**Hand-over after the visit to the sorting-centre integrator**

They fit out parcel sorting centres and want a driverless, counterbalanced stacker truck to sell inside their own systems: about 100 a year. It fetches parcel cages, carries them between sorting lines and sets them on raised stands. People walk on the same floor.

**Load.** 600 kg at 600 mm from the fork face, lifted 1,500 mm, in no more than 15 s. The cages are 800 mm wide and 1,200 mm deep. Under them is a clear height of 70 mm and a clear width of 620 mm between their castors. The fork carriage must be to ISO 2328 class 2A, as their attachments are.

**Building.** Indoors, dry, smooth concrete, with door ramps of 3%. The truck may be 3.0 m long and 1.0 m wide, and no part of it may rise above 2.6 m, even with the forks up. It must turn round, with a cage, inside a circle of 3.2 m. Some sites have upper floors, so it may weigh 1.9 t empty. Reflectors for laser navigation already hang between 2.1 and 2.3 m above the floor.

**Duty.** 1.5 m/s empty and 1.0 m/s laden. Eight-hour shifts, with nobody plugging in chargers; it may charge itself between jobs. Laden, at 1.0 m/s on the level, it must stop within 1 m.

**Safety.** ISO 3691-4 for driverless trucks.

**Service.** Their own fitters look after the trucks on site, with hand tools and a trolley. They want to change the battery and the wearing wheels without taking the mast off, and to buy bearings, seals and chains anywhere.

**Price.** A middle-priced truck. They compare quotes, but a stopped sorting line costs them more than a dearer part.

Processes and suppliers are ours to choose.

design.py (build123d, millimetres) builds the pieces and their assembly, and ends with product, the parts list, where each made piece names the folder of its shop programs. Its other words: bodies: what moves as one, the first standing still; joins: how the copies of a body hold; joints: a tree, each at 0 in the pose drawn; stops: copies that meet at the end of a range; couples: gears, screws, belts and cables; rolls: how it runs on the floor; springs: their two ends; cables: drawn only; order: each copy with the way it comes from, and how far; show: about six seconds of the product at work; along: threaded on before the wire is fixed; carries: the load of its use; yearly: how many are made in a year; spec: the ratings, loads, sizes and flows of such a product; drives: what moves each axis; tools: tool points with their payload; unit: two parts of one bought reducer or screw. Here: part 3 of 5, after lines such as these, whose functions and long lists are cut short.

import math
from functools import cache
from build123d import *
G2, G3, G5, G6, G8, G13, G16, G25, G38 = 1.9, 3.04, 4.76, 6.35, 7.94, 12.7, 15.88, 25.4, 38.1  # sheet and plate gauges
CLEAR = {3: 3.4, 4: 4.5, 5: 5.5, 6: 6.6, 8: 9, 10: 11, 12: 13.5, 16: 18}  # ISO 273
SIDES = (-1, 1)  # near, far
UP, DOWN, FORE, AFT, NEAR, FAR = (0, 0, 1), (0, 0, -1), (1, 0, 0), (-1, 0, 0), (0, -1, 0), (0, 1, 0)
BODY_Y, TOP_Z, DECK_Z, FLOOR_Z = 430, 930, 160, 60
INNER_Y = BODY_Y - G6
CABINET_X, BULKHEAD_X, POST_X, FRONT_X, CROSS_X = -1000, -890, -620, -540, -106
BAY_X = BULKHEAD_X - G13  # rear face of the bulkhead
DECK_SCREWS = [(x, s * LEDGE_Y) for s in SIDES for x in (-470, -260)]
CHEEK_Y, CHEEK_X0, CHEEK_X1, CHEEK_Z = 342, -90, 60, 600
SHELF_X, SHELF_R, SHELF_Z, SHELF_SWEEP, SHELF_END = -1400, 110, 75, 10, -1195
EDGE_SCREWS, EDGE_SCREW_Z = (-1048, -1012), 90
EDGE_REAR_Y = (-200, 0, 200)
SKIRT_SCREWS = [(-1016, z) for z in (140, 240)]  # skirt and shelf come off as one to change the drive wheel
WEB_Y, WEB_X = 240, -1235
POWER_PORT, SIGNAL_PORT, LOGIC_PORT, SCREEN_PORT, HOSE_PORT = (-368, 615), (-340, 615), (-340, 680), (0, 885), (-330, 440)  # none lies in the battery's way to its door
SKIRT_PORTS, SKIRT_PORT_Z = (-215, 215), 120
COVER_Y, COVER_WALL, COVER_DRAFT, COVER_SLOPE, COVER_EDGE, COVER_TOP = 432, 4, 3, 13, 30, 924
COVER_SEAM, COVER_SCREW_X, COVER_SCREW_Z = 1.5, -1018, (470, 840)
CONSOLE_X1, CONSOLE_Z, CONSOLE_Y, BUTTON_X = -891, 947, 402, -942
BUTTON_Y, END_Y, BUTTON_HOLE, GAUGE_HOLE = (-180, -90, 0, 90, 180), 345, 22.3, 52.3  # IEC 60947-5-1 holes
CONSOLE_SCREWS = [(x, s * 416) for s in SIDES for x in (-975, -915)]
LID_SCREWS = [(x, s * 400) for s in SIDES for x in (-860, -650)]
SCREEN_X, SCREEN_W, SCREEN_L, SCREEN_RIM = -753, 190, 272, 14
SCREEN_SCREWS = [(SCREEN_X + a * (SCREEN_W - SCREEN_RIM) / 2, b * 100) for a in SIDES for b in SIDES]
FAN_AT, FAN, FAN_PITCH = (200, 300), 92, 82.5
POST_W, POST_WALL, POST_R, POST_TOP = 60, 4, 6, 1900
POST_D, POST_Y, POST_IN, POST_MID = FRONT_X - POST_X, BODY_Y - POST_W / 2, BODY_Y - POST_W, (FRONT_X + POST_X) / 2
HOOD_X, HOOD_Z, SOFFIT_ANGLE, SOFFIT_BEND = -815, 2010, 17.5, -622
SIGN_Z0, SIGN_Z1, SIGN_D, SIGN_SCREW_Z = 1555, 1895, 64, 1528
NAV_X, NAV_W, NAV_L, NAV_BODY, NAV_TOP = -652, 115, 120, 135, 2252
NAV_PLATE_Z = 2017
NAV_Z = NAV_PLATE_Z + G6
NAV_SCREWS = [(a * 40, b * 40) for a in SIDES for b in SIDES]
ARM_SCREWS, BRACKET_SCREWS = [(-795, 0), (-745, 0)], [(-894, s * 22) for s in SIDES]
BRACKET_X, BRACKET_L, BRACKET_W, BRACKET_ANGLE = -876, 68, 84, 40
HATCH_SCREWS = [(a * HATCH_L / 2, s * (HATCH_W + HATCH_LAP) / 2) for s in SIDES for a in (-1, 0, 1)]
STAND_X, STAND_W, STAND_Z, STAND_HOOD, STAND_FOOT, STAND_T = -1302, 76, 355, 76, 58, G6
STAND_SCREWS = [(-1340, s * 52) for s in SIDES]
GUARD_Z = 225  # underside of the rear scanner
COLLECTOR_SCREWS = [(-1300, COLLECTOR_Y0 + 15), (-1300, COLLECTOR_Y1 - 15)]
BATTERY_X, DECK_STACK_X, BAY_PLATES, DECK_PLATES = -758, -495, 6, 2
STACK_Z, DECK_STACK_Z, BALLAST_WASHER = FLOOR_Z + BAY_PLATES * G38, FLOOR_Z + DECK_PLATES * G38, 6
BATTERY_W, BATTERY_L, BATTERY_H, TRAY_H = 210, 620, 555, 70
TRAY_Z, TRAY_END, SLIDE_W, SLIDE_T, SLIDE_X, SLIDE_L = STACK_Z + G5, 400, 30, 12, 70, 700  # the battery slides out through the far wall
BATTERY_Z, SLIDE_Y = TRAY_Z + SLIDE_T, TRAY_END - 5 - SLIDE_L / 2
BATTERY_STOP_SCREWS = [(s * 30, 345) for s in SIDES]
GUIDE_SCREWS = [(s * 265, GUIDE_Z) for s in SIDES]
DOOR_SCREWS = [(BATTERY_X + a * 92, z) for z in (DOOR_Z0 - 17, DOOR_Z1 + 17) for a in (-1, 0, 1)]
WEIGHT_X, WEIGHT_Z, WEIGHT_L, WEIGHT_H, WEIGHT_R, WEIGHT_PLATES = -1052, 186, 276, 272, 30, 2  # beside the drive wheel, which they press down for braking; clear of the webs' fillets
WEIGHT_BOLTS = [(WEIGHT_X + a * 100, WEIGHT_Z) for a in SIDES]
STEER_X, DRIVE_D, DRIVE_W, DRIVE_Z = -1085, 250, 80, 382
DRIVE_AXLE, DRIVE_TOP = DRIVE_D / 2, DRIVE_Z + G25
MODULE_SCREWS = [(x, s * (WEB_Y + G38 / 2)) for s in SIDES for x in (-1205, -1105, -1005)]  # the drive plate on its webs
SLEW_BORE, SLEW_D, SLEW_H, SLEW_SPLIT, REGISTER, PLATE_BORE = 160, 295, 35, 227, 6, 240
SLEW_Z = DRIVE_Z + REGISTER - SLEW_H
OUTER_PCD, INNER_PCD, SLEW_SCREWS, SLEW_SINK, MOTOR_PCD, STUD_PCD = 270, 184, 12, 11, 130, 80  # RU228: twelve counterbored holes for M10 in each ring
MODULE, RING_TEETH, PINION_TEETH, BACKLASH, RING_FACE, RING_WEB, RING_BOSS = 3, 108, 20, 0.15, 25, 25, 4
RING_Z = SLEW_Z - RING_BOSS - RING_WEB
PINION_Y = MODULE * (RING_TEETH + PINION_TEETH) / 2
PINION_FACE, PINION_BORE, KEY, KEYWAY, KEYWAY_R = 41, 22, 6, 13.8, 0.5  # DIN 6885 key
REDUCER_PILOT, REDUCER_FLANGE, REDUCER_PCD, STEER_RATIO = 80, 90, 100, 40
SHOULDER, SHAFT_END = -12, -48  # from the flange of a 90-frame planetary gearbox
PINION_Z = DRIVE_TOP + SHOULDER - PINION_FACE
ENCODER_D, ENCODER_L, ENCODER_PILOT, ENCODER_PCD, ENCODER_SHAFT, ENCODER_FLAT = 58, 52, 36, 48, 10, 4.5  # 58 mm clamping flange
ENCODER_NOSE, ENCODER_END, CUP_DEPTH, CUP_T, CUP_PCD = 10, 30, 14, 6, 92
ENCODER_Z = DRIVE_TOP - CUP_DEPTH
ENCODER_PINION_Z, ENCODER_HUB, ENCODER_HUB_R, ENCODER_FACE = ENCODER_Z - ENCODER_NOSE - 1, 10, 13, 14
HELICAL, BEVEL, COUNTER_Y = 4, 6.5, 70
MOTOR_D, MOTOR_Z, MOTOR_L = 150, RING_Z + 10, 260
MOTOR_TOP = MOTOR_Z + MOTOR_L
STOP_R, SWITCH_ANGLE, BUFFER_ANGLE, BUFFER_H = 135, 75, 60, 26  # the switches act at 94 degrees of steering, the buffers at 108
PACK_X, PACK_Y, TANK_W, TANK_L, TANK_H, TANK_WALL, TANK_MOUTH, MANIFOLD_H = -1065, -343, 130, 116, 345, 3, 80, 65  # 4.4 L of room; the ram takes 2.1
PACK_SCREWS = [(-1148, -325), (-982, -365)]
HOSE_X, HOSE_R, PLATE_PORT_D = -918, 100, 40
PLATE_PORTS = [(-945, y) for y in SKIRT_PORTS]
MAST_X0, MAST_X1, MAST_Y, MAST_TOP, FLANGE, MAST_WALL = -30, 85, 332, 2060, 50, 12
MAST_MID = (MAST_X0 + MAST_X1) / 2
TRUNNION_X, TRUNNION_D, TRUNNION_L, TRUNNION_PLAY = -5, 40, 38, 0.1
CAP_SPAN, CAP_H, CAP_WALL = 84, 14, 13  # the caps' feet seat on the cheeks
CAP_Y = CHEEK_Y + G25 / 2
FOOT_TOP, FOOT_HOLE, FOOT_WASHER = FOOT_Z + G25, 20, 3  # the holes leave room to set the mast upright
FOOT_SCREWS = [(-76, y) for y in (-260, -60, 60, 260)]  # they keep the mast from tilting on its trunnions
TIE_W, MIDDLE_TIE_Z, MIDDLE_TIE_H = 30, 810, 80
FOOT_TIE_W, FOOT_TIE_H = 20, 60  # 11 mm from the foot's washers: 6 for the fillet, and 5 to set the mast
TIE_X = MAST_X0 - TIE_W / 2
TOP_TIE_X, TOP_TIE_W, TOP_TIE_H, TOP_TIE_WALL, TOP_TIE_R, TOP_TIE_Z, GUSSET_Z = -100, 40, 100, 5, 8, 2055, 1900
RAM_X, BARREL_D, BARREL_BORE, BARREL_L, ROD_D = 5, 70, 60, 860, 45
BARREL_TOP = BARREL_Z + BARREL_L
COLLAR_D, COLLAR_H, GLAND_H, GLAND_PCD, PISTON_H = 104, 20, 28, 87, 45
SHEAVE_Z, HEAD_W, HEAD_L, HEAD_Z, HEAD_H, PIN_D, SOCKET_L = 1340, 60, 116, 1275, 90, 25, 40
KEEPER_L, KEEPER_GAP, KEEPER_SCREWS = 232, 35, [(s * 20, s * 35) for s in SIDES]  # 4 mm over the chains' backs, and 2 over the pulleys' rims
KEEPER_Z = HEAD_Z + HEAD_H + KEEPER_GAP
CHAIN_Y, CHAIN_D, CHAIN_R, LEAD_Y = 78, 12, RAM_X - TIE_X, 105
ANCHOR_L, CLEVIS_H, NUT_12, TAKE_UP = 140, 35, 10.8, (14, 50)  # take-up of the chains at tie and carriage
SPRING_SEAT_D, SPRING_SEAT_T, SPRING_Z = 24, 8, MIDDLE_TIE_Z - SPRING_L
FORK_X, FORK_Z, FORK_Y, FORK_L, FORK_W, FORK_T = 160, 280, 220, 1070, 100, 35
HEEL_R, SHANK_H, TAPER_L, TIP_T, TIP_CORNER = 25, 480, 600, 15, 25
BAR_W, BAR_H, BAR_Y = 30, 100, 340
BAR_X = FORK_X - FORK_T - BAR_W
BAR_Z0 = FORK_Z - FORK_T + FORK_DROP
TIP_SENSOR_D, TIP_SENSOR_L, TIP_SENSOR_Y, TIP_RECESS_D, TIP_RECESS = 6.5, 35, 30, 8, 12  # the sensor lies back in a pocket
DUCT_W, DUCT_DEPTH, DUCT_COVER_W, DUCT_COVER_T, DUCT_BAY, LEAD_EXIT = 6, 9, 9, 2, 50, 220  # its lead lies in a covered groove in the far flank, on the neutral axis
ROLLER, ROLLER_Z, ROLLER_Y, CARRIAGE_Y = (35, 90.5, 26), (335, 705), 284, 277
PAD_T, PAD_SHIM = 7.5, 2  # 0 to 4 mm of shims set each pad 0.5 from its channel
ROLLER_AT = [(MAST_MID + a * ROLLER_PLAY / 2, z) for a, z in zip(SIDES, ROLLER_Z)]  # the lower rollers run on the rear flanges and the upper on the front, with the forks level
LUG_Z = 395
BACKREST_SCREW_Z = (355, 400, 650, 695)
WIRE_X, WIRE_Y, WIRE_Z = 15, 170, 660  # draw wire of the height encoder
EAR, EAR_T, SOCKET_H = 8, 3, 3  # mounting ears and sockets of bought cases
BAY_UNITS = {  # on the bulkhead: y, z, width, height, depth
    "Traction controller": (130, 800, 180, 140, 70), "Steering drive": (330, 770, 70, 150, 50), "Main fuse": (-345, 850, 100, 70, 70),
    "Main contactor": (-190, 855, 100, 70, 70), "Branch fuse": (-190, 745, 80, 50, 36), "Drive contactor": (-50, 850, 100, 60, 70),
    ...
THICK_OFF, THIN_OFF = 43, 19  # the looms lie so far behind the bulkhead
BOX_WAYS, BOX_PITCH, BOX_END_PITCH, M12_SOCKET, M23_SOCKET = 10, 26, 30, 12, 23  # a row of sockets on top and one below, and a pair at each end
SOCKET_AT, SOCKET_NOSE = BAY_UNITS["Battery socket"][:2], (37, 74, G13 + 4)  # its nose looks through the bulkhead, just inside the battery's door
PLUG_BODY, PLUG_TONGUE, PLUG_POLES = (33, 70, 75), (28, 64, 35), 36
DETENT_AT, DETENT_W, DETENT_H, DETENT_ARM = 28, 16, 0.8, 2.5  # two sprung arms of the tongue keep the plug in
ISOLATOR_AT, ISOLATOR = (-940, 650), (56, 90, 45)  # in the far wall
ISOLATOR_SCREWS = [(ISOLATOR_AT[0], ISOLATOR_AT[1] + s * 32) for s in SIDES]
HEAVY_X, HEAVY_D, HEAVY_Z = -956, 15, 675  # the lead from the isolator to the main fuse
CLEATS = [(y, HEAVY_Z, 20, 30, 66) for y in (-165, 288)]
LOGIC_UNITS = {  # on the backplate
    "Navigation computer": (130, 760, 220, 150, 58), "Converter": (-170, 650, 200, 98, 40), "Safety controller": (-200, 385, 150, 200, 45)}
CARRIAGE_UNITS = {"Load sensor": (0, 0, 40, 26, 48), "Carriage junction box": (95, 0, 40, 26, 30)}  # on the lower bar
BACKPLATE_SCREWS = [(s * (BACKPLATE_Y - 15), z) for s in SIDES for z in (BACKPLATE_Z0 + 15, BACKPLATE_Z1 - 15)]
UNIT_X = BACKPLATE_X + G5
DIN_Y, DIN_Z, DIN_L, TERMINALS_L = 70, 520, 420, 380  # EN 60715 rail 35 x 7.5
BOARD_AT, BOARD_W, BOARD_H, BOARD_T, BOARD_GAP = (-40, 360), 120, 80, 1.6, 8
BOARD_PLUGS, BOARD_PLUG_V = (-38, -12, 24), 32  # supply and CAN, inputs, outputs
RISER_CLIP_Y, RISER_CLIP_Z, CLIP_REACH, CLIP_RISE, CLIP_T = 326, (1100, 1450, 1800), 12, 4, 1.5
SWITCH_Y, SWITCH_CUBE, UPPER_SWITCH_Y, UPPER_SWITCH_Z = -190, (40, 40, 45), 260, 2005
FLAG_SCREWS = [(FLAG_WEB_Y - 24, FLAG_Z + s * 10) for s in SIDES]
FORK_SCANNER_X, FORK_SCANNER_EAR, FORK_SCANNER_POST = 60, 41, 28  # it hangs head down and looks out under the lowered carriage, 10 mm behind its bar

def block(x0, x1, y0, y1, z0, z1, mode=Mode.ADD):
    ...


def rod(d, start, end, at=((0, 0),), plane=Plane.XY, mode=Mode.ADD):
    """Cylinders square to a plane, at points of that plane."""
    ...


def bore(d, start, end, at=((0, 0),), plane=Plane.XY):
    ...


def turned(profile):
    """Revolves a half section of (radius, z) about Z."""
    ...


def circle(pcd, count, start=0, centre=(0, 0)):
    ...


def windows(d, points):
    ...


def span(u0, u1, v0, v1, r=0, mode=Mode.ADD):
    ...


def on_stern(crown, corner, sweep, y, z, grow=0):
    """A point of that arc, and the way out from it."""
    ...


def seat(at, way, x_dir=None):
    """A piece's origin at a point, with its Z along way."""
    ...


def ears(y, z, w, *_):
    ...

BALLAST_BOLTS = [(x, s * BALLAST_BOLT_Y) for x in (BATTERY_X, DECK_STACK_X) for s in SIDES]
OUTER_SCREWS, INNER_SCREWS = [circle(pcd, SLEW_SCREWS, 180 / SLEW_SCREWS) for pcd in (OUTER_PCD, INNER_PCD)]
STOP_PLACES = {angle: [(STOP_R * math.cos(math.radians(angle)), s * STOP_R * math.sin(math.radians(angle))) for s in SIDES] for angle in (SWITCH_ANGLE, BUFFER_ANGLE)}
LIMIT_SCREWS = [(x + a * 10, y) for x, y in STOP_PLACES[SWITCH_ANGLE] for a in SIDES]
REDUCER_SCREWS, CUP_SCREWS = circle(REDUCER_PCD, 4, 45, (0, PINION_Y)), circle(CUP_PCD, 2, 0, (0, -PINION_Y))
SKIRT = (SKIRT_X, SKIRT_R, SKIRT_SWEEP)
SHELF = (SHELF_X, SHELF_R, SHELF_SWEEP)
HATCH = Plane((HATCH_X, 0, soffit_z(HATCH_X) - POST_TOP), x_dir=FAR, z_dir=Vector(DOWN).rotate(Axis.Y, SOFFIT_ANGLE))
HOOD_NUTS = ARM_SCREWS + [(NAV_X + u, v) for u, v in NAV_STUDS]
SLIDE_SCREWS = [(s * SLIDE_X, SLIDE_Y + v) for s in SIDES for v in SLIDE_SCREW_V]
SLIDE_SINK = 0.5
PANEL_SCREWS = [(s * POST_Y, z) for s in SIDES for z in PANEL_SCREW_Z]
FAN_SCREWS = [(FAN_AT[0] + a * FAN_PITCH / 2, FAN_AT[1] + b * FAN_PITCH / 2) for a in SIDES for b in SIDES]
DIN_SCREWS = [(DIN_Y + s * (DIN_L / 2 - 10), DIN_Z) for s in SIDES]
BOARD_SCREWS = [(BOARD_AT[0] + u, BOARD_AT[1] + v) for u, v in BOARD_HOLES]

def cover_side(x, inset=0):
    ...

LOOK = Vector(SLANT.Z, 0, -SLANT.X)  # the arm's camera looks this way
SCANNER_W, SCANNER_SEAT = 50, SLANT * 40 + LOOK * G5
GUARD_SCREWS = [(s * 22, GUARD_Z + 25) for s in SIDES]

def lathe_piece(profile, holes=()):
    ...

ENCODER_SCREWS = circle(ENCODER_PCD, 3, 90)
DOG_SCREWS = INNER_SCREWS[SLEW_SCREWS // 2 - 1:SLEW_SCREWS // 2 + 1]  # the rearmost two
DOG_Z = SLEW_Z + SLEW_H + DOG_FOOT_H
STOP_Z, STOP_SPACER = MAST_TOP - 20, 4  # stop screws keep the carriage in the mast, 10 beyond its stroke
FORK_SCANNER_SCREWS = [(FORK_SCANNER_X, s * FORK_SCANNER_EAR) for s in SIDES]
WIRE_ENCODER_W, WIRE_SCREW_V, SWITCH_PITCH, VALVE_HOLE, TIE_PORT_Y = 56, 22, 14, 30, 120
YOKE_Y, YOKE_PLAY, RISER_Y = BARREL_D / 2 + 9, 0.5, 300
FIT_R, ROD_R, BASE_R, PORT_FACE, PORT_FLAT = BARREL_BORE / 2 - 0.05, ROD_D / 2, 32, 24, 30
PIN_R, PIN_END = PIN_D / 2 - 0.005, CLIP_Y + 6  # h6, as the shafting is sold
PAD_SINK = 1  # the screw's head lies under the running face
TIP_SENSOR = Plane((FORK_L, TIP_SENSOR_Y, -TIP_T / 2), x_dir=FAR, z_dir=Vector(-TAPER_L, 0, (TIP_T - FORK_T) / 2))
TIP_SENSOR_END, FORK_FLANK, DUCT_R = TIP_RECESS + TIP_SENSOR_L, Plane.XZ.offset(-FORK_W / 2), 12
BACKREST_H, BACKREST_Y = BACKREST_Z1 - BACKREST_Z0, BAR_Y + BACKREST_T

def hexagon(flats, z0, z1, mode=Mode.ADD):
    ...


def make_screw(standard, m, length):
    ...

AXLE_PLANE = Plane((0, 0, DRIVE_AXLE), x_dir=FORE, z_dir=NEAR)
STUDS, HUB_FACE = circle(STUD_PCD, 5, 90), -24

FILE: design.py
def make_gearbox_output():
    with BuildPart() as part:
        turned([(0, -112), (20, -112), (20, -100), (70, -100), (70, -83), (20, -88), (20, -40), (55, -38), (55, HUB_FACE), (22.5, HUB_FACE), (22.5, HUB_FACE + 11), (21, HUB_FACE + 12), (0, HUB_FACE + 12)])
        rod(12, HUB_FACE, HUB_FACE + 32, STUDS)
    return part.part


def make_gearbox_countershaft():
    return lathe_piece([(0, 172), (9, 172), (12, 195), (11, 195), (11, 268), (55.5, 268), (55.5, 288), (11, 288), (11, 300), (0, 300)])


def make_gearbox_input():
    with BuildPart() as part:
        turned([(0, 262), (8, 262), (8, 268), (14, 268), (14, 288), (12, 288), (12, 304), (14, 304), (14, MOTOR_Z - 4), (0, MOTOR_Z - 4)])
        hexagon(16.1, 306, MOTOR_Z, Mode.SUBTRACT)  # splines
    return part.part


def make_gearbox_case():
    flange = RING_Z - 24
    with BuildPart() as part:
        rod(170, -120, -46, plane=AXLE_PLANE)
        fillet(part.edges().filter_by(GeomType.CIRCLE), 8)
        block(-50, 50, 46, 112, DRIVE_AXLE, 260)
        with BuildSketch(Plane.XY.offset(257)):
            with Locations((0, 40)):
                SlotOverall(192, 130, rotation=90)
        extrude(amount=flange - 257)
        rod(225, flange, RING_Z)
        turned([(0, RING_Z), (SLEW_BORE / 2 - 0.03, RING_Z), (SLEW_BORE / 2 - 0.03, MOTOR_Z - 1), (SLEW_BORE / 2 - 1, MOTOR_Z), (0, MOTOR_Z)])
        bore(148, -100.1, -56, plane=AXLE_PLANE)
        bore(40.1, -112.1, -40, plane=AXLE_PLANE)
        bore(22.1, 185, 300.1, [(0, COUNTER_Y)])
        bore(30, 170, 200, [(0, COUNTER_Y)])
        bore(116, 267.9, 288.1, [(0, COUNTER_Y)])
        bore(32, 267.9, 288.1)
        bore(16.1, 261.9, 268)
        bore(24.1, 288, 304)
        bore(32, 303.9, MOTOR_Z)
        bore(10, flange + 2, RING_Z, INNER_SCREWS)
        bore(8, MOTOR_Z - 24, MOTOR_Z, circle(MOTOR_PCD, 4, 45))
        bore(100.1, MOTOR_Z - 4, MOTOR_Z)
        rod(18, -126, -118, [(0, -55), (0, 30)], AXLE_PLANE)  # drain and level plugs
    return part.part


def make_slewing_inner():
    with BuildPart() as part:
        r = SLEW_SPLIT / 2 - 0.05
        turned([(SLEW_BORE / 2, 0), (r, 0), (r, 10), (r + 7, SLEW_H / 2), (r, SLEW_H - 10), (r, SLEW_H), (SLEW_BORE / 2, SLEW_H)])
        bore(CLEAR[10], 0, SLEW_H, INNER_SCREWS)
        bore(17.5, SLEW_H - SLEW_SINK, SLEW_H, INNER_SCREWS)
    return part.part


def make_slewing_outer():
    with BuildPart() as part:
        r = SLEW_SPLIT / 2 + 0.05
        turned([(r, 0), (SLEW_D / 2, 0), (SLEW_D / 2, SLEW_H - 2), (SLEW_D / 2 - 2, SLEW_H), (r, SLEW_H), (r, SLEW_H - 10), (r + 7, SLEW_H / 2), (r, 10)])
        bore(CLEAR[10], 0, SLEW_H, OUTER_SCREWS)
        bore(17.5, 0, SLEW_SINK, OUTER_SCREWS)
    return part.part


BRAKE_H, ENCODER_H, TERMINAL_X, TERMINAL_Z = 45, 36, -100, 585


def make_traction_stator():
    with BuildPart() as part:
        turned([(10.05, MOTOR_Z - 3), (50, MOTOR_Z - 3), (50, MOTOR_Z), (MOTOR_D / 2, MOTOR_Z), (MOTOR_D / 2, MOTOR_TOP), (10.05, MOTOR_TOP), (10.05, MOTOR_TOP - 24.9), (60, MOTOR_TOP - 24.9), (60, MOTOR_TOP - 60),
                (42, MOTOR_TOP - 60), (42, MOTOR_Z + 60), (60, MOTOR_Z + 60), (60, MOTOR_Z + 24.9), (10.05, MOTOR_Z + 24.9)])
        block(-120, -70, -42, 42, TERMINAL_Z - 85, TERMINAL_Z)
        bore(CLEAR[8], MOTOR_Z, MOTOR_TOP, circle(MOTOR_PCD, 4, 45))
    return part.part


def make_traction_rotor():
    with BuildPart() as part:
        turned([(0, MOTOR_Z - 4), (10, MOTOR_Z - 4), (10, MOTOR_Z + 25), (14, MOTOR_Z + 25), (14, MOTOR_Z + 60), (41.5, MOTOR_Z + 60), (41.5, MOTOR_TOP - 60), (14, MOTOR_TOP - 60), (14, MOTOR_TOP - 25),
                (10, MOTOR_TOP - 25), (10, MOTOR_TOP + BRAKE_H - 5), (5, MOTOR_TOP + BRAKE_H - 5), (5, MOTOR_TOP + BRAKE_H + 20), (0, MOTOR_TOP + BRAKE_H + 20)])
        hexagon(16, 308, MOTOR_Z - 4)
    return part.part


def make_brake_magnet():
    with BuildPart() as part:
        turned([(50, 0), (56, 0), (56, BRAKE_H), (12, BRAKE_H), (12, 8.4), (50, 8.4)])
        with BuildSketch(Plane.XY.offset(BRAKE_H)):  # two screws draw the brake off, to tow a dead truck
            with Locations(*[(0, s * 46) for s in SIDES]):
                RegularPolygon(5, 6, major_radius=False)
        extrude(amount=10)
    return part.part


def make_motor_encoder():
    return lathe_piece([(5.1, 0), (29, 0), (29, ENCODER_H - 3), (26, ENCODER_H), (0, ENCODER_H), (0, 22), (5.1, 22)])


# The steering gear motor stands on the drive plate's top face, the angle encoder in its cup.
SERVO_Z, SERVO_L = 95, 145


def make_steering_reducer():
    with BuildPart() as part:
        with BuildSketch():
            RectangleRounded(REDUCER_FLANGE, REDUCER_FLANGE, 6)
        extrude(amount=10)
        turned([(0, SHOULDER + 3), (REDUCER_PILOT / 2 - 1, SHOULDER + 3), (REDUCER_PILOT / 2 - 0.02, SHOULDER + 4), (REDUCER_PILOT / 2 - 0.02, 0), (40, 0), (40, SERVO_Z), (0, SERVO_Z)])
        bore(30.1, SHOULDER, 20)
        bore(62, 19.9, 70.1)
        bore(14.1, 70, SERVO_Z)
        bore(CLEAR[6], 0, 10, circle(REDUCER_PCD, 4, 45))
    return part.part


def make_steering_output():
    with BuildPart() as part:
        r = PINION_BORE / 2 - 0.01
        turned([(4, SHAFT_END), (r - 0.5, SHAFT_END), (r, SHAFT_END + 0.5), (r, SHOULDER), (15, SHOULDER), (15, 20), (30, 20), (30, 70), (7.5, 70), (7.5, 40), (0, 40), (0, SHAFT_END + 19), (4, SHAFT_END + 19)])
        block(8, KEYWAY - 0.3, 0.02 - KEY / 2, KEY / 2 - 0.02, SHAFT_END + 2, SHOULDER - 2)
    return part.part


def make_steering_stator():
    with BuildPart() as part:
        with BuildSketch(Plane.XY.offset(SERVO_Z)):
            RectangleRounded(60, 60, 7)
        extrude(amount=SERVO_L)
        bore(14.1, SERVO_Z, SERVO_Z + SERVO_L - 10)
        bore(35, SERVO_Z + 24.9, SERVO_Z + 100.1)
        rod(20, -40, -30, [(0, SERVO_Z + 90), (0, SERVO_Z + 130)], Plane.XZ)
    return part.part


def make_steering_rotor():
    return lathe_piece([(0, 41), (7, 41), (7, SERVO_Z + 25), (17, SERVO_Z + 25), (17, SERVO_Z + 100), (7, SERVO_Z + 100), (7, SERVO_Z + SERVO_L - 12), (0, SERVO_Z + SERVO_L - 12)])


def make_angle_encoder():
    with BuildPart() as part:
        rod(ENCODER_D, 0, ENCODER_L)
        rod(ENCODER_PILOT - 0.04, -ENCODER_NOSE, 0)
        bore(ENCODER_SHAFT + 0.1, -ENCODER_NOSE, 20)
        bore(42, 19.9, 23.1)
        bore(4, 0, 8, ENCODER_SCREWS)
    return part.part

def make_angle_encoder_shaft():
    with BuildPart() as part:
        turned([(0, -ENCODER_END), (ENCODER_SHAFT / 2 - 0.02, -ENCODER_END), (ENCODER_SHAFT / 2 - 0.02, 20), (20, 20), (20, 23), (0, 23)])
        block(-ENCODER_SHAFT, -ENCODER_FLAT, -ENCODER_SHAFT, ENCODER_SHAFT, -ENCODER_END, -ENCODER_NOSE - 1, Mode.SUBTRACT)
    return part.part


def make_limit_switch():
    with BuildPart() as part:
        block(-14, 14, -8, 8, 0, 10)
        bore(CLEAR[4], 0, 10, [(a * 10, 0) for a in SIDES])
        bore(7.4, 4, 10, [(a * 10, 0) for a in SIDES])
    return part.part


# ================================================================ power pack and battery, bought
PUMP_MOTOR_D, PUMP_MOTOR_L, VALVE_AT, PRESSURE_AT, PRESSURE_L = 116, 215, (-962, -318), (-1135, -302), 50


def make_pack_manifold():
    with BuildPart() as part:
        block(-1162, -932, -392, -290, 0, MANIFOLD_H)
        bore(CLEAR[10], 0, MANIFOLD_H, PACK_SCREWS)
        bore(18, 20, MANIFOLD_H, PACK_SCREWS)
        rod(56, -80, 0, [(PACK_X, PACK_Y)])  # gear pump
        rod(14, 18 - TANK_H, -80, [(PACK_X, PACK_Y)])  # suction pipe
        rod(18, -932, HOSE_X, [(HOSE_PORT[0], HOSE_PORT[1] - DRIVE_TOP)], Plane.YZ)  # pressure port
        rod(20, MANIFOLD_H, MANIFOLD_H + 24, [(-948, -368)])  # relief valve
        rod(22, MANIFOLD_H, MANIFOLD_H + 16, [(-1140, -362)])  # filler and breather
    return part.part


def make_pack_tank():
    with BuildPart() as part:
        block(-TANK_W / 2, TANK_W / 2, -TANK_L / 2, TANK_L / 2, -TANK_H, 0)
        fillet(part.edges().filter_by(Axis.Z) + part.edges().group_by(Axis.Z)[0], 14)
        offset(amount=-TANK_WALL, mode=Mode.SUBTRACT)
        bore(TANK_MOUTH, -TANK_WALL, 0)  # the manifold seals round it
    return part.part


def make_pack_motor():
    with BuildPart() as part:
        r = PUMP_MOTOR_D / 2
        turned([(0, 0), (45, 0), (r, 12), (r, PUMP_MOTOR_L - 8), (r - 8, PUMP_MOTOR_L), (0, PUMP_MOTOR_L)])
        rod(16, PUMP_MOTOR_L, PUMP_MOTOR_L + 12, [(a * 25, 23) for a in SIDES])
    return part.part


def make_pressure_sensor():
    return lathe_piece([(0, 0), (10, 0), (10, PRESSURE_L - 12), (6, PRESSURE_L - 10), (6, PRESSURE_L), (0, PRESSURE_L)])


def make_pack_valve():  # its knob lowers the forks by hand
    return lathe_piece([(0, 0), (18, 0), (18, 50), (8, 50), (8, 62), (4, 62), (4, 66), (11, 66), (11, 76), (0, 76)])


BATTERY_POLES, POLE_D, POLE_H = [(x, 272) for x in (35, 70)], 24, BATTERY_H - 15  # at the door's end; the leads leave through the case, below its rim


def make_battery():
    with BuildPart() as part:
        block(-BATTERY_W / 2, BATTERY_W / 2, -BATTERY_L / 2, BATTERY_L / 2, 0, BATTERY_H)
        chamfer(part.edges().group_by(Axis.Z)[0], 6)
        block(-BATTERY_W / 2 + 4, BATTERY_W / 2 - 4, -BATTERY_L / 2 + 4, BATTERY_L / 2 - 4, BATTERY_H - 25, BATTERY_H, Mode.SUBTRACT)
        rod(26, BATTERY_H - 25, BATTERY_H - 8, [(70 * (-1) ** k, 50 * (k - 5.5)) for k in range(12)])  # cell plugs
        rod(POLE_D, BATTERY_H - 25, BATTERY_H - 6, BATTERY_POLES)
        bore(HEAVY_D + 3, -BATTERY_L / 2, 5 - BATTERY_L / 2, [(x, POLE_H) for x, _ in BATTERY_POLES], Plane.XZ)  # bushes for the leads
        bore(25, -BATTERY_L, BATTERY_L, [(0, BATTERY_H - 17)], Plane.XZ)  # lifting eyes
    return part.part


# ================================================================ controls and sensors, bought
def make_case(w, h, depth, m=5, fins=0, sockets=()):
    """A control unit's case on its two mounting ears; sockets: the plane and diameter of each lead that is plugged in."""
    with BuildPart() as part:
        with BuildSketch():
            RectangleRounded(w, h, 4)
        extrude(amount=depth)
        block(-w / 2 - 2 * EAR, w / 2 + 2 * EAR, -min(h / 2 - 5, 20), min(h / 2 - 5, 20), 0, EAR_T)
        bore(CLEAR[m], 0, EAR_T, ears(0, 0, w))
        if fins:
            with Locations((0, 0, depth)):
                with GridLocations(w / (fins + 1), 0, fins, 1):
                    Box(w / (fins + 1) / 2, h / 3, 12, mode=Mode.SUBTRACT)
        for face, d in sockets:
            rod(d + 5, -1, SOCKET_H, plane=face)
            bore(d + 1, 0, SOCKET_H, plane=face)
            bore(1.5, 0, SOCKET_H, [(d / 2 + 0.5, 0)], face)  # the plug's key
    return part.part


def make_junction_box():
    _, _, w, h, depth = BAY_UNITS["Junction box"]
    rows = [(((k - (BOX_WAYS - 1) / 2) * BOX_PITCH, s * h / 2, THIN_OFF), (0, s, 0), M12_SOCKET) for s in SIDES for k in range(BOX_WAYS)]
    ends = [((a * w / 2, s * BOX_END_PITCH / 2, off), (a, 0, 0), d) for a, off, d in ((-1, THIN_OFF, M12_SOCKET), (1, THICK_OFF, M23_SOCKET)) for s in SIDES]
    return make_case(w, h, depth, sockets=[(Plane(at, z_dir=way), d - 5) for at, way, d in rows + ends])


def detents(play=0):
    """The plug's two barbs, ramped at 30 degrees both ways, so that a pull on the handle frees them."""
    edge = PLUG_TONGUE[1] / 2 + play
    ramp = (DETENT_H + 1) / math.tan(math.radians(30))
    with BuildSketch(Plane.YZ) as barbs:
        for s in SIDES:
            Polygon(*[(s * v, z - DETENT_AT) for v, z in ((edge - 1, -1 - ramp), (edge + DETENT_H, -1), (edge + DETENT_H, 1), (edge - 1, 1 + ramp))][::s], align=None)
    return barbs.sketch


def make_battery_socket(w, h, depth, sockets):
    with BuildPart() as part:
        add(make_case(w, h, depth, sockets=sockets))
        with BuildSketch():
            RectangleRounded(*SOCKET_NOSE[:2], 3)
        extrude(amount=-SOCKET_NOSE[2])
        with BuildSketch(Plane.XY.offset(-SOCKET_NOSE[2])):
            RectangleRounded(PLUG_TONGUE[0] + 0.2, PLUG_TONGUE[1] + 0.2, 3)
        extrude(amount=PLUG_TONGUE[2] + 1, mode=Mode.SUBTRACT)
        extrude(Pos(0, 0, -SOCKET_NOSE[2]) * Rot(180, 0, 0) * detents(0.1), DETENT_W / 2 + 0.5, both=True, mode=Mode.SUBTRACT)
    return part.part


def make_battery_plug():  # it also fits the service charger
    w, h, length = PLUG_BODY
    with BuildPart() as part:
        with BuildSketch():
            RectangleRounded(*PLUG_TONGUE[:2], 3)
        extrude(amount=-PLUG_TONGUE[2])
        chamfer(part.edges().group_by(Axis.Z)[0], 1)
        extrude(detents(), DETENT_W / 2, both=True)
        for s in SIDES:
            block(-w, w, s * (PLUG_TONGUE[1] / 2 - DETENT_ARM), s * (PLUG_TONGUE[1] / 2 - DETENT_ARM - 2), -PLUG_TONGUE[2], -3, Mode.SUBTRACT)
        with BuildSketch():
            RectangleRounded(w, h, 3)
        extrude(amount=length)
        with BuildSketch(Plane.XZ):  # its handle faces the door
            span(0, w / 2 + 26, 15, length, 6)
            span(w / 2, w / 2 + 19, 22, length - 7, 4, Mode.SUBTRACT)
        extrude(amount=8, both=True)
        rod(HEAVY_D + 5, length, length + SOCKET_H, [(0, s * PLUG_POLES / 2) for s in SIDES])
        bore(HEAVY_D + 1, length, length + SOCKET_H, [(0, s * PLUG_POLES / 2) for s in SIDES])
    return part.part


def make_cleat():
    _, _, *sizes = CLEATS[0]
    with BuildPart() as part:
        add(make_case(*sizes))
        bore(HEAVY_D + 0.4, -sizes[0], sizes[0], [(0, BAY_X - HEAVY_X)], Plane.YZ)
    return part.part


def make_isolator():
    w, h, depth = ISOLATOR
    with BuildPart() as part:
        with BuildSketch():
            RectangleRounded(w, h, 6)
        extrude(amount=-depth)
        rod(28, 0, G6 + 3)
        block(-13, 13, -4, 4, G6 + 3, G6 + 14)
        bore(5, -4, 4, [(7, G6 + 9)], Plane.XZ)  # for a padlock
        bore(6, -10, 0, [(0, z - ISOLATOR_AT[1]) for _, z in ISOLATOR_SCREWS])
    return part.part


def make_din_rail():
    with BuildPart() as part:
        with BuildSketch(Plane.YZ):
            Polygon((-17.5, 7.5), (-17.5, 6.5), (-13.5, 6.5), (-13.5, 0), (13.5, 0), (13.5, 6.5), (17.5, 6.5), (17.5, 7.5), (12.5, 7.5), (12.5, 1), (-12.5, 1), (-12.5, 7.5), align=None)
        extrude(amount=DIN_L / 2, both=True)
        bore(CLEAR[4], 0, 1, [(y - DIN_Y, 0) for y, _ in DIN_SCREWS])
    return part.part


def make_rail_module(length, h, depth, ways):
    with BuildPart() as part:
        block(-length / 2, length / 2, -h / 2, h / 2, 3, depth)
        block(-length / 2, length / 2, -17.5, 17.5, 6.5, 7.5, Mode.SUBTRACT)
        block(-length / 2, length / 2, -15, 15, 3, 7, Mode.SUBTRACT)
        with Locations((0, 0, depth)):
            with GridLocations(length / ways, h * 0.6, ways, 2):
                Box(length / ways / 2, 6, 8, mode=Mode.SUBTRACT)
    return part.part


def make_fan():
    with BuildPart() as part:
        with BuildSketch():
            RectangleRounded(FAN, FAN, 5)
            with GridLocations(FAN_PITCH, FAN_PITCH, 2, 2):
                Circle(2, mode=Mode.SUBTRACT)
            Circle(FAN / 2 - 3, mode=Mode.SUBTRACT)
            Circle(17)
            with PolarLocations(30, 7):
                Rectangle(32, 9)
        extrude(amount=25)
    return part.part


@cache
def make_button(kind):
    head = {"push": [(14.5, 0), (14.5, 9), (11.5, 11), (0, 12)], "stop": [(15, 0), (15, 10), (9, 12), (9, 24), (20, 26), (20, 33), (14, 39), (0, 41)]}[kind]
    return lathe_piece([(0, -52), (10.5, -52), (10.5, -16), (11, -16), (11, 0), *head])


def make_key_switch():
    with BuildPart() as part:
        add(make_button("push"))
        block(-1.2, 1.2, -4.5, 4.5, 2, 12, Mode.SUBTRACT)
    return part.part


def make_gauge():
    return lathe_piece([(0, -52), (25, -52), (25, -16), (26, -16), (26, 0), (29.5, 0), (29.5, 4), (27, 7), (22, 7), (21, 4), (0, 4)])


def make_screen_case():
    w, length = SCREEN_W / 2, SCREEN_L / 2
    with BuildPart() as part:
        with BuildSketch():
            RectangleRounded(SCREEN_W, SCREEN_L, 6)
        extrude(amount=8)
        block(SCREEN_RIM - w, w - SCREEN_RIM, SCREEN_RIM - length, length - SCREEN_RIM, -42, 0)
        fillet(part.edges().filter_by(Axis.Z).group_by(SortBy.LENGTH)[-1], 3)
        block(20 - w, w - 20, 26 - length, length - 26, 5, 8, Mode.SUBTRACT)
        bore(4, 0, 6.5, [(x - SCREEN_X, y) for x, y in SCREEN_SCREWS])
    return part.part


def make_screen_glass():
    with BuildPart() as part:
        block(20 - SCREEN_W / 2, SCREEN_W / 2 - 20, 26 - SCREEN_L / 2, SCREEN_L / 2 - 26, 5, 7)
    return part.part


SIGN_Y, SIGN_H, SIGN_RIM = POST_IN - 0.5, SIGN_Z1 - SIGN_Z0, 16


def make_sign_frame():
    with BuildPart() as part:
        block(-SIGN_D / 2, SIGN_D / 2, -SIGN_Y + 2, SIGN_Y - 2, 0, SIGN_H)
        for s in SIDES:
            block(s * (SIGN_D / 2 - 3), s * SIGN_D / 2, 2 * SIGN_RIM - SIGN_Y, SIGN_Y - 2 * SIGN_RIM, SIGN_RIM / 2, SIGN_H - SIGN_RIM, Mode.SUBTRACT)
            block(-28, 28, s * (POST_IN - 3), s * POST_IN, SIGN_SCREW_Z - SIGN_Z0 - 10, 30)
        bore(CLEAR[6] + 0.4, -BODY_Y, BODY_Y, [(a * 18, SIGN_SCREW_Z - SIGN_Z0) for a in SIDES], Plane.XZ)
    return part.part


def make_sign_face():
    with BuildPart() as part:
        block(SIGN_D / 2 - 3, SIGN_D / 2, 2 * SIGN_RIM - SIGN_Y, SIGN_Y - 2 * SIGN_RIM, SIGN_RIM / 2, SIGN_H - SIGN_RIM)
    return part.part


def make_nav_housing():
    with BuildPart() as part:
        with BuildSketch():
            RectangleRounded(NAV_W, NAV_L, 14)
        extrude(amount=NAV_BODY)
        bore(5, 0, 10, NAV_SCREWS)
    return part.part


def make_nav_cap():
    with BuildPart() as part:
        with BuildSketch():
            RectangleRounded(NAV_W, NAV_L, 14)
        extrude(amount=30)
        chamfer(part.edges().group_by(Axis.Z)[-1], 8)
        bore(30.1, 10, 30)
        bore(50, 4, 10.1)
    return part.part


def make_nav_head():
    top = NAV_TOP - NAV_Z - NAV_BODY
    return lathe_piece([(0, 4.1), (24, 4.1), (24, 10), (15, 10), (15, 30.5), (37, 30.5), (37, 45), (30, top - 8), (22, top), (0, top)])


def make_obstacle_camera():  # it looks along its axis, through the lens in its end
    with BuildPart() as part:
        add(make_case(SCANNER_W, SCANNER_W, 36, 4))
        turned([(0, 36), (23, 36), (22, 70), (18, 70), (16, 67), (0, 68)])
    return part.part


def make_fork_scanner():
    with BuildPart() as part:
        with BuildSketch():
            RectangleRounded(SCANNER_W, SCANNER_W, 4)
        extrude(amount=36)
        with BuildSketch():
            SlotCenterToCenter(2 * FORK_SCANNER_EAR, 2 * EAR)
            windows(CLEAR[4], [(s * FORK_SCANNER_EAR, 0) for s in SIDES])
        extrude(amount=EAR_T)
        turned([(0, 36), (23, 36), (21, 66), (18, 70), (0, 70)])
    return part.part


def make_guard_body():
    with BuildPart() as part:
        with BuildSketch():
            RectangleRounded(60, 60, 5)
        extrude(amount=55)
        bore(4, 22, 30, [(y, z - GUARD_Z) for y, z in GUARD_SCREWS], Plane.YZ)
    return part.part


def make_guard_window():
    return lathe_piece([(0, 55), (29, 55), (25, 105), (21, 110), (0, 110)])


def make_cube_switch():
    w, h, depth = SWITCH_CUBE
    with BuildPart() as part:
        with BuildSketch():
            RectangleRounded(w, h, 3)
        extrude(amount=depth)
        bore(CLEAR[5], 0, depth, [(a * SWITCH_PITCH, a * SWITCH_PITCH) for a in SIDES])
        bore(9.5, 6, depth, [(a * SWITCH_PITCH, a * SWITCH_PITCH) for a in SIDES])
    return part.part


def make_wire_encoder():
    with BuildPart() as part:
        block(-WIRE_ENCODER_W / 2, WIRE_ENCODER_W / 2, -20, 32, 0, EAR_T)
        block(-13, 13, -20, 32, 0, 62)
        rod(60, -13, 13, [(6, 32)], Plane.YZ)
        rod(10, -46, -30, [(0, WIRE_X - MAST_X0)], Plane.XZ)
        bore(CLEAR[5], 0, EAR_T, [(a * 20, WIRE_SCREW_V) for a in SIDES])
    return part.part


# ================================================================ where things sit
STEER = Pos(STEER_X, 0, 0)
ON_PLATE = Pos(STEER_X, 0, DRIVE_TOP)
DRIVE_WHEEL = STEER * Location(AXLE_PLANE)
GEAR_MOTOR, ENCODER_SEAT, ANGLE_ENCODER = ON_PLATE * Pos(0, PINION_Y, 0), ON_PLATE * Pos(0, -PINION_Y, 0), Pos(STEER_X, -PINION_Y, ENCODER_Z)
MESH = Rot(0, 0, 180 / PINION_TEETH)  # a gap of each pinion faces the ring gear
RAM = Pos(RAM_X, 0, 0)
ON_HATCH = Pos(0, 0, POST_TOP) * Location(HATCH)
NAV = Pos(NAV_X, 0, NAV_Z)
BRACKET_AT = Vector(BRACKET_X, 0, HOOD_Z)
ANCHORS = [(TIE_X, MIDDLE_TIE_Z, MIDDLE_TIE_H), (RAM_X + CHAIN_R, LUG_Z, G16)]  # x, underside and thickness of what holds the anchors
ANCHOR_Z = [z + t + NUT_12 + spare for (_, z, t), spare in zip(ANCHORS, TAKE_UP)]
ROLLERS = [(s, x, z) for s in SIDES for x, z in ROLLER_AT]
SKIRT_MOUTHS = [on_stern(*SKIRT, y, SKIRT_PORT_Z) for y in SKIRT_PORTS]
BUTTONS = [(BUTTON_X, y) for y in BUTTON_Y]
TENSIONER, PLUG_X = Pos(TIE_X, LEAD_Y, SPRING_Z), BAY_X + SOCKET_NOSE[2]
TIE_Z, YOKE_Z, FORK_SCANNER_Z = FOOT_TOP + FOOT_TIE_H / 2, MIDDLE_TIE_Z + MIDDLE_TIE_H / 2, FOOT_TOP + FORK_SCANNER_POST + EAR_T


def crosswise(x, z, y=0):
    """For bars that lie across the truck."""
    return Pos(x, y, z) * Rot(90, 0, 0)


def on_bulkhead(y, z, *_):
    return seat((BAY_X, y, z), AFT, NEAR)


def on_backplate(y, z, *_):
    return seat((UNIT_X, y, z), FORE)


def on_carriage(y, *_):
    return seat((BAR_X + BAR_W / 2, y, BAR_Z0 + BAR_H), UP, FAR)


def from_above(points, z, x0=0):
    return [((x0 + x, y, z), UP) for x, y in points]


def facing(way, x, points):
    return [((x, y, z), way) for y, z in points]


def from_outside(y, points, inward=False):
    return [((x, s * y, z), (0, -s if inward else s, 0)) for s in SIDES for x, z in points]


SIGN_SEATS = [(POST_MID + a * 18, SIGN_SCREW_Z) for a in SIDES]
RIVET_NUTS = facing(FORE, FRONT_X, PANEL_SCREWS) + from_outside(POST_IN, SIGN_SEATS, True) + from_above(HOOD_NUTS, HOOD_Z)
COVER_SEATS = [(COVER_SCREW_X, z) for z in COVER_SCREW_Z]
COVER_PAD, COVER_WASHER = cover_side(COVER_SCREW_X, COVER_WALL) - INNER_Y, 1.5  # as squeezed by the bush
COVER_BUSH = COVER_PAD + COVER_WALL + COVER_WASHER
SCREWS = {  # name: standard, thread, length, [(the seat of the head, the way it comes from)]
    "Bay ballast bolt": ("ISO4017", 16, 250, from_above(BALLAST_BOLTS[:2], TRAY_Z)),
    "Counterweight bolt": ("ISO4017", 16, 110, from_outside(WEB_Y - WEIGHT_PLATES * G38, WEIGHT_BOLTS, True)),
    "Guide screw": ("ISO4762", 6, 25, facing(AFT, BAY_X, GUIDE_SCREWS) + facing(FORE, POST_X, GUIDE_SCREWS)),
    "Slide screw": ("ISO10642", 5, 16, from_above(SLIDE_SCREWS, BATTERY_Z - SLIDE_SINK, BATTERY_X)),
    "Battery stop screw": ("ISO4762", 8, 12, from_above(BATTERY_STOP_SCREWS, TRAY_Z + G5, BATTERY_X)),
    "Door screw": ("ISO7380", 6, 12, [((x, BODY_Y + G6, z), FAR) for x, z in DOOR_SCREWS]),
    "Isolator screw": ("ISO7380", 6, 12, [((x, BODY_Y, z), FAR) for x, z in ISOLATOR_SCREWS]),
    "Skirt screw": ("ISO10642", 6, 16, from_outside(BODY_Y - 0.08, SKIRT_SCREWS)),
    "Hatch screw": ("ISO7380", 5, 12, [(tuple((ON_HATCH * Pos(u, v, G2)).position), tuple(HATCH.z_dir)) for u, v in HATCH_SCREWS]),
    "Module screw": ("ISO4762", 12, 50, from_above(MODULE_SCREWS, DRIVE_TOP)),
    "Deck ballast bolt": ("ISO4017", 16, 100, from_above(BALLAST_BOLTS[2:], DECK_STACK_Z + BALLAST_WASHER)),
    "Deck screw": ("ISO7380", 8, 20, from_above(DECK_SCREWS, DECK_Z)),
    "Panel screw": ("ISO7380", 6, 16, facing(FORE, FRONT_X + G3, PANEL_SCREWS)),
    "Fan screw": ("ISO7380", 4, 12, facing(FORE, FRONT_X + G3, FAN_SCREWS)),
    "Lid screw": ("ISO7380", 6, 12, from_above(LID_SCREWS, TOP_Z + G3)),
    "Console screw": ("ISO7380", 5, 12, from_above(CONSOLE_SCREWS, TOP_Z + G2)),
    "Screen screw": ("ISO4762", 4, 8, [((x, y, TOP_Z), DOWN) for x, y in SCREEN_SCREWS]),
    "Cover screw": ("ISO7380", 6, 16, from_outside(INNER_Y + COVER_BUSH + 1, COVER_SEATS)),
    "Edge end screw": ("ISO7380", 6, 12, from_outside(BODY_Y + 4, [(x, EDGE_SCREW_Z) for x in EDGE_SCREWS])),
    "Edge screw": ("ISO4762", 5, 12, [(tuple(at), tuple(out)) for at, out in (on_stern(*SHELF, y, SHELF_Z - G13 / 2, 5) for y in EDGE_REAR_Y)]),
    "Collector screw": ("ISO4762", 8, 20, from_above(COLLECTOR_SCREWS, SHELF_Z + 10)),
    "Stand screw": ("ISO7380", 6, 16, from_above(STAND_SCREWS, SHELF_Z + STAND_T)),
    "Rear scanner screw": ("ISO4762", 4, 12, facing(FORE, STAND_X, GUARD_SCREWS)),
    "Sign screw": ("ISO7380", 6, 16, from_outside(POST_IN - 3, SIGN_SEATS, True)),
    "Navigation scanner screw": ("ISO10642", 5, 12, [((NAV_X + u, v, NAV_PLATE_Z), DOWN) for u, v in NAV_SCREWS]),
    "Arm screw": ("ISO7380", 6, 16, from_above(ARM_SCREWS, HOOD_Z + G2)),
    "Bracket screw": ("ISO4762", 4, 8, from_above(BRACKET_SCREWS, HOOD_Z + G2)),
    "Arm scanner screw": ("ISO4762", 4, 8, [(tuple(BRACKET_AT + SCANNER_SEAT + LOOK * EAR_T + Vector(0, y, 0)), tuple(LOOK)) for y, _ in ears(0, 0, SCANNER_W)]),
    "Slewing ring screw": ("ISO4762", 10, 40, [((STEER_X + x, y, SLEW_Z + SLEW_SINK), DOWN) for x, y in OUTER_SCREWS]),
    "Gearbox screw": ("ISO4762", 10, 70, from_above([p for p in INNER_SCREWS if p not in DOG_SCREWS], SLEW_Z + SLEW_H - SLEW_SINK, STEER_X)),
    "Dog screw": ("ISO4762", 10, 130, from_above(DOG_SCREWS, DOG_Z + G13, STEER_X)),
    "Buffer screw": ("ISO4762", 12, 40, from_above(STOP_PLACES[BUFFER_ANGLE], DRIVE_TOP + BUFFER_H, STEER_X)),
    "Motor bolt": ("ISO4762", 8, 280, from_above(circle(MOTOR_PCD, 4, 45), MOTOR_TOP, STEER_X)),
    "Reducer screw": ("ISO4762", 6, 25, from_above(REDUCER_SCREWS, DRIVE_TOP + 10, STEER_X)),
    "Pinion screw": ("ISO4762", 8, 25, [((STEER_X, PINION_Y, PINION_Z - 3), DOWN)]),
    "Cup screw": ("ISO4762", 5, 16, from_above(CUP_SCREWS, DRIVE_TOP + CUP_T, STEER_X)),
    "Encoder screw": ("ISO4762", 4, 12, [((STEER_X + x, y - PINION_Y, ENCODER_Z - CUP_T), DOWN) for x, y in ENCODER_SCREWS]),
    "Encoder set screw": ("ISO4026", 4, 8, [(tuple((ANGLE_ENCODER * MESH * Pos(-ENCODER_FLAT - 8, 0, ENCODER_PINION_Z - ENCODER_HUB / 2 - ENCODER_Z)).position), tuple((MESH * Pos(AFT)).position))]),
    "Limit switch screw": ("ISO4762", 4, 10, from_above(LIMIT_SCREWS, DRIVE_TOP + 4, STEER_X)),
    "Power pack screw": ("ISO4762", 10, 40, from_above(PACK_SCREWS, DRIVE_TOP + 20)),
    "Bay unit screw": ("ISO4762", 5, 12, facing(AFT, BAY_X - EAR_T, [p for unit in [*BAY_UNITS.values(), *CLEATS] for p in ears(*unit)])),
    "Backplate screw": ("ISO7380", 6, 20, facing(FORE, UNIT_X, BACKPLATE_SCREWS)),
    "Logic unit screw": ("ISO4762", 4, 8, facing(FORE, UNIT_X + EAR_T, [p for unit in LOGIC_UNITS.values() for p in ears(*unit)])),
    "DIN rail screw": ("ISO4762", 4, 6, facing(FORE, UNIT_X + 1, DIN_SCREWS)),
    "Board screw": ("ISO4762", 3, 16, facing(FORE, UNIT_X + BOARD_GAP + BOARD_T, BOARD_SCREWS)),
    "Foot screw": ("ISO4762", 16, 45, from_above(FOOT_SCREWS, FOOT_TOP + FOOT_WASHER)),
    "Cap screw": ("ISO4762", 8, 30, from_above([(TRUNNION_X + a * CAP_SPAN / 2, s * CAP_Y) for s in SIDES for a in SIDES], CHEEK_Z + CAP_H)),
    "Stop screw": ("ISO4762", 12, 16, from_outside(MAST_Y - MAST_WALL - STOP_SPACER, [(MAST_MID, STOP_Z)], True)),
    "Gland screw": ("ISO4762", 8, 45, from_above(circle(GLAND_PCD, 4, 45), BARREL_TOP + GLAND_H, RAM_X)),
    "Crosshead set screw": ("ISO4026", 8, 12, [((RAM_X, 0, SHEAVE_Z + PIN_R + 12), UP), ((RAM_X + ROD_R + 12, 0, HEAD_Z + SOCKET_L / 2), FORE)]),
    "Keeper screw": ("ISO4762", 8, 55, from_above(KEEPER_SCREWS, KEEPER_Z + G6, RAM_X)),
    "Yoke screw": ("ISO4762", 8, 45, facing(AFT, MAST_X0 - TIE_W, [(s * YOKE_Y, YOKE_Z) for s in SIDES])),
    "Flag screw": ("ISO4762", 5, 12, facing(AFT, BAR_X - G3, FLAG_SCREWS)),
    "Pad screw": ("ISO10642", 8, 20, from_outside(ROLLER_Y + ROLLER[2] + PAD_SHIM + PAD_T - PAD_SINK, ROLLER_AT)),
    "Backrest screw": ("ISO7380", 10, 25, from_outside(BACKREST_Y, [(BAR_X + BAR_W / 2, z) for z in BACKREST_SCREW_Z])),
    "Wire bracket screw": ("ISO4762", 5, 12, facing(AFT, BAR_X - G3, [(WIRE_Y + a * 10, WIRE_Z + 25) for a in SIDES])),
    "Load sensor screw": ("ISO4762", 4, 8, from_above([(BAR_X + BAR_W / 2, y) for unit in CARRIAGE_UNITS.values() for y, _ in ears(*unit)], BAR_Z0 + BAR_H + EAR_T)),
    "Fork scanner screw": ("ISO4762", 4, 40, from_above(FORK_SCANNER_SCREWS, FORK_SCANNER_Z)),
    "Clip screw": ("ISO4762", 4, 8, facing(AFT, MAST_X0 - CLIP_T, [(RISER_CLIP_Y, z) for z in RISER_CLIP_Z])),
    "Height encoder screw": ("ISO4762", 5, 12, facing(FORE, MAST_X0 + EAR_T, [(WIRE_Y + a * 20, TIE_Z + WIRE_SCREW_V) for a in SIDES])),
    "End switch screw": ("ISO4762", 5, 12, facing(FORE, MAST_X0 + 6, [(SWITCH_Y + a * SWITCH_PITCH, TIE_Z + a * SWITCH_PITCH) for a in SIDES])
                         + facing(FORE, TOP_TIE_X + TOP_TIE_W + 6, [(UPPER_SWITCH_Y + a * SWITCH_PITCH, UPPER_SWITCH_Z + a * SWITCH_PITCH) for a in SIDES])),
}


def screws(name):
    standard, m, length, seats = SCREWS[name]
    return [seat(at, way) * make_screw(standard, m, length) for at, way in seats]


def each(places, piece):
    return [place * piece for place in places]


# ================================================================ cables, hose and chains
def to(**where):
    """A corner that differs from the one before in x, y or z; r: its bend radius, if that is a wide one."""
    return where


def cable(d, *way, finish="black rubber"):
    """Straight runs between corners, bent to 3.5 diameters or round the ram's pulleys; a body's name puts the corners that follow on that body."""
    body, corners, radii = "chassis", [], []
    for step in way:
        if isinstance(step, str):
            body = step
        else:
            corners.append((body, Vector(*[step.get(k, v) for k, v in zip("xyz", corners[-1][1])]) if isinstance(step, dict) else Vector(step)))
            radii.append(CHAIN_R if body == "ram" else step.get("r", 3.5 * d) if isinstance(step, dict) else 3.5 * d)
    runs = [(b - a).normalized() for (_, a), (_, b) in zip(corners, corners[1:])]
    points = [(*corners[0], runs[0])]
    for (body, at), r, a, b in zip(corners[1:], radii[1:], runs, runs[1:]):
        back = r * math.tan(math.radians(a.get_angle(b)) / 2)
        points += [(body, at - a * back, a), (body, at + b * back, b)]
    points.append((*corners[-1], runs[-1]))
    points = [p for p, q in zip(points, points[1:] + [None]) if not q or (q[1] - p[1]).length > 0.5]
    return {"d": d, "finish": finish, "through": [[body, [round(v, 1) for v in at], [round(v, 3) for v in run]] for body, at, run in points]}


def edges(y, z, w, h, *_):
    return {"near": y - w / 2, "far": y + w / 2, "low": z - h / 2, "top": z + h / 2, "y": y, "z": z}

CONTROLLER, SERVO_DRIVE, FUSE, MAIN, BRANCH, SECOND, PUMP, CHARGE, BOX, BEEPER, SERVO_FUSE, DOCK, SOCKET, RADIO = [edges(*unit) for unit in BAY_UNITS.values()]
COMPUTER, CONVERTER, SAFETY = [edges(*unit) for unit in LOGIC_UNITS.values()]
LOAD_SENSOR, SPLITTER = [edges(*unit) for unit in CARRIAGE_UNITS.values()]
STRIP = edges(DIN_Y, DIN_Z, TERMINALS_L, 60)
THICK, THIN, OUTER, LOGIC_X, TRUNK_X = BAY_X - THICK_OFF, BAY_X - THIN_OFF, BAY_X - 89, UNIT_X + 24, UNIT_X + 35  # the planes in which the looms lie
CONTROLLER_FACE, ENCODER_TOP = BAY_X - BAY_UNITS["Traction controller"][4], MOTOR_TOP + BRAKE_H + ENCODER_H
PUMP_TOP, CONSOLE_LOOM, UNDER_DECK = DRIVE_TOP + MANIFOLD_H + PUMP_MOTOR_L + 12, CONSOLE_Z - 44, DECK_Z - 14
BOARD_TOP, BOARD_FACE, ISOLATOR_FACE = BOARD_AT[1] + BOARD_PLUG_V + 4, UNIT_X + BOARD_GAP + BOARD_T, INNER_Y - ISOLATOR[2]
OVER_WEIGHTS, BAR_TOP = WEIGHT_Z + WEIGHT_H / 2 + 14, BAR_Z0 + BAR_H
BOX_TOP, BOX_LOW = [[(THIN, BOX["y"] + (k - (BOX_WAYS - 1) / 2) * BOX_PITCH, BOX[edge]) for k in range(BOX_WAYS)] for edge in ("top", "low")]
BOX_END_Z = [BOX["z"] + s * BOX_END_PITCH / 2 for s in SIDES]
ARM_SCANNER = BRACKET_AT + SCANNER_SEAT + LOOK * 22
CLEVIS_Z = [z + CLEVIS_H for z in ANCHOR_Z]
RED, GREY, YELLOW = "red rubber", "grey rubber", "yellow rubber"


def to_mast(y):
    """From the terminal strip under the deck to the cross plate's slot."""
    return (LOGIC_X, y, STRIP["low"]), to(z=UNDER_DECK), to(x=-330), to(x=-200, z=TIE_Z)


def from_switch(s):
    """Along the drive plate, under the stop dog's sweep."""
    x, y = STOP_PLACES[SWITCH_ANGLE][s > 0]
    return (STEER_X + x + 14, y + 5 * s, DRIVE_TOP + 4), to(x=THICK)


def into_box(k):
    """From below, with room for the plug."""
    x, y, z = BOX_LOW[k]
    return (x, y, z - 70), to(z=z)


def trunk(k):
    """From the junction box past the battery's closed end, and through the partition."""
    return (THICK, BOX["near"], BOX_END_Z[k]), to(y=POWER_PORT[0] + 4), to(x=-830), (-690, SIGNAL_PORT[0] + 8 * SIDES[k], SIGNAL_PORT[1]), to(x=TRUNK_X)


def to_converter(s):
    """Beside the trunks through the bulkhead, then over them to a port of their own."""
    return to(z=POWER_PORT[1] + 6 * s), to(x=-850), (-700, LOGIC_PORT[0], LOGIC_PORT[1] + 7 * s), to(x=LOGIC_X), to(y=CONVERTER["near"])


def battery_lead(k, **more):
    """It hangs in front of the battery's end, and goes out with it."""
    x, y = BATTERY_POLES[k]
    return cable(HEAVY_D, (BATTERY_X + x, y + POLE_D / 2, BATTERY_Z + POLE_H), to(y=SOCKET["y"]), to(z=SOCKET["z"] - SIDES[k] * PLUG_POLES / 2), to(x=PLUG_X + PLUG_BODY[2]), **more)


def over_pulley(y):
    return "ram", (TIE_X, y, SHEAVE_Z + CHAIN_R), to(x=RAM_X + CHAIN_R), "carriage"


def phase_lead(y):
    """One of the motor's three leads, in a free arch over the steering axis."""
    return {"d": 10, "finish": "orange rubber", "through": [["drive head", [STEER_X + TERMINAL_X + 3, y, TERMINAL_Z], list(UP)], ["chassis", [STEER_X, y + 25, 865], [0.8, 0.6, 0]],
                                                            ["chassis", [round(CONTROLLER_FACE, 1), y + 80, 845], list(FORE)]]}


def encoder_lead(gland, crown, z, plug, finish):
    """One of the traction encoder's two leads: a free arch that takes up the steering's twist, then in under the controller."""
    lead = cable(7, (CONTROLLER_FACE, plug[1], z), to(x=THIN), plug, finish=finish)
    lead["through"][:0] = [["drive head", [STEER_X + gland[0], gland[1], ENCODER_TOP], list(UP)], ["chassis", list(crown), list(FAR)]]
    return lead


def to_stern(y):
    """Through the drive plate, over the far counterweights and out through the skirt."""
    return to(z=515), (PLATE_PORTS[1][0], y, 450), to(z=OVER_WEIGHTS), to(x=-1210), to(z=SKIRT_PORT_Z)


def tip_lead(s):
    """In the fork's groove, then along the carriage with slack to shift the fork."""
    heel, middle, groove = Vector(FORK_X, s * FORK_Y, FORK_Z), FORK_T / 2, Vector(0, FORK_W / 2 - DUCT_DEPTH + DUCT_W / 2 - TIP_SENSOR_Y)
    behind = lambda along: heel + TIP_SENSOR.origin + TIP_SENSOR.z_dir * (TIP_SENSOR_END + along)
    return cable(3, "carriage", behind(0), behind(10), behind(DUCT_BAY - 10) + groove, to(x=FORK_X + FORK_L - TAPER_L, z=FORK_Z - middle, r=TAPER_L), to(x=FORK_X - middle, r=HEEL_R + middle),
                 to(z=FORK_Z + LEAD_EXIT, r=DUCT_R), to(x=BAR_X + BAR_W / 2), to(z=FORK_Z + LEAD_EXIT + 60), to(y=SPLITTER["y"] + s * 10), to(z=BAR_TOP + CARRIAGE_UNITS["Carriage junction box"][4]))
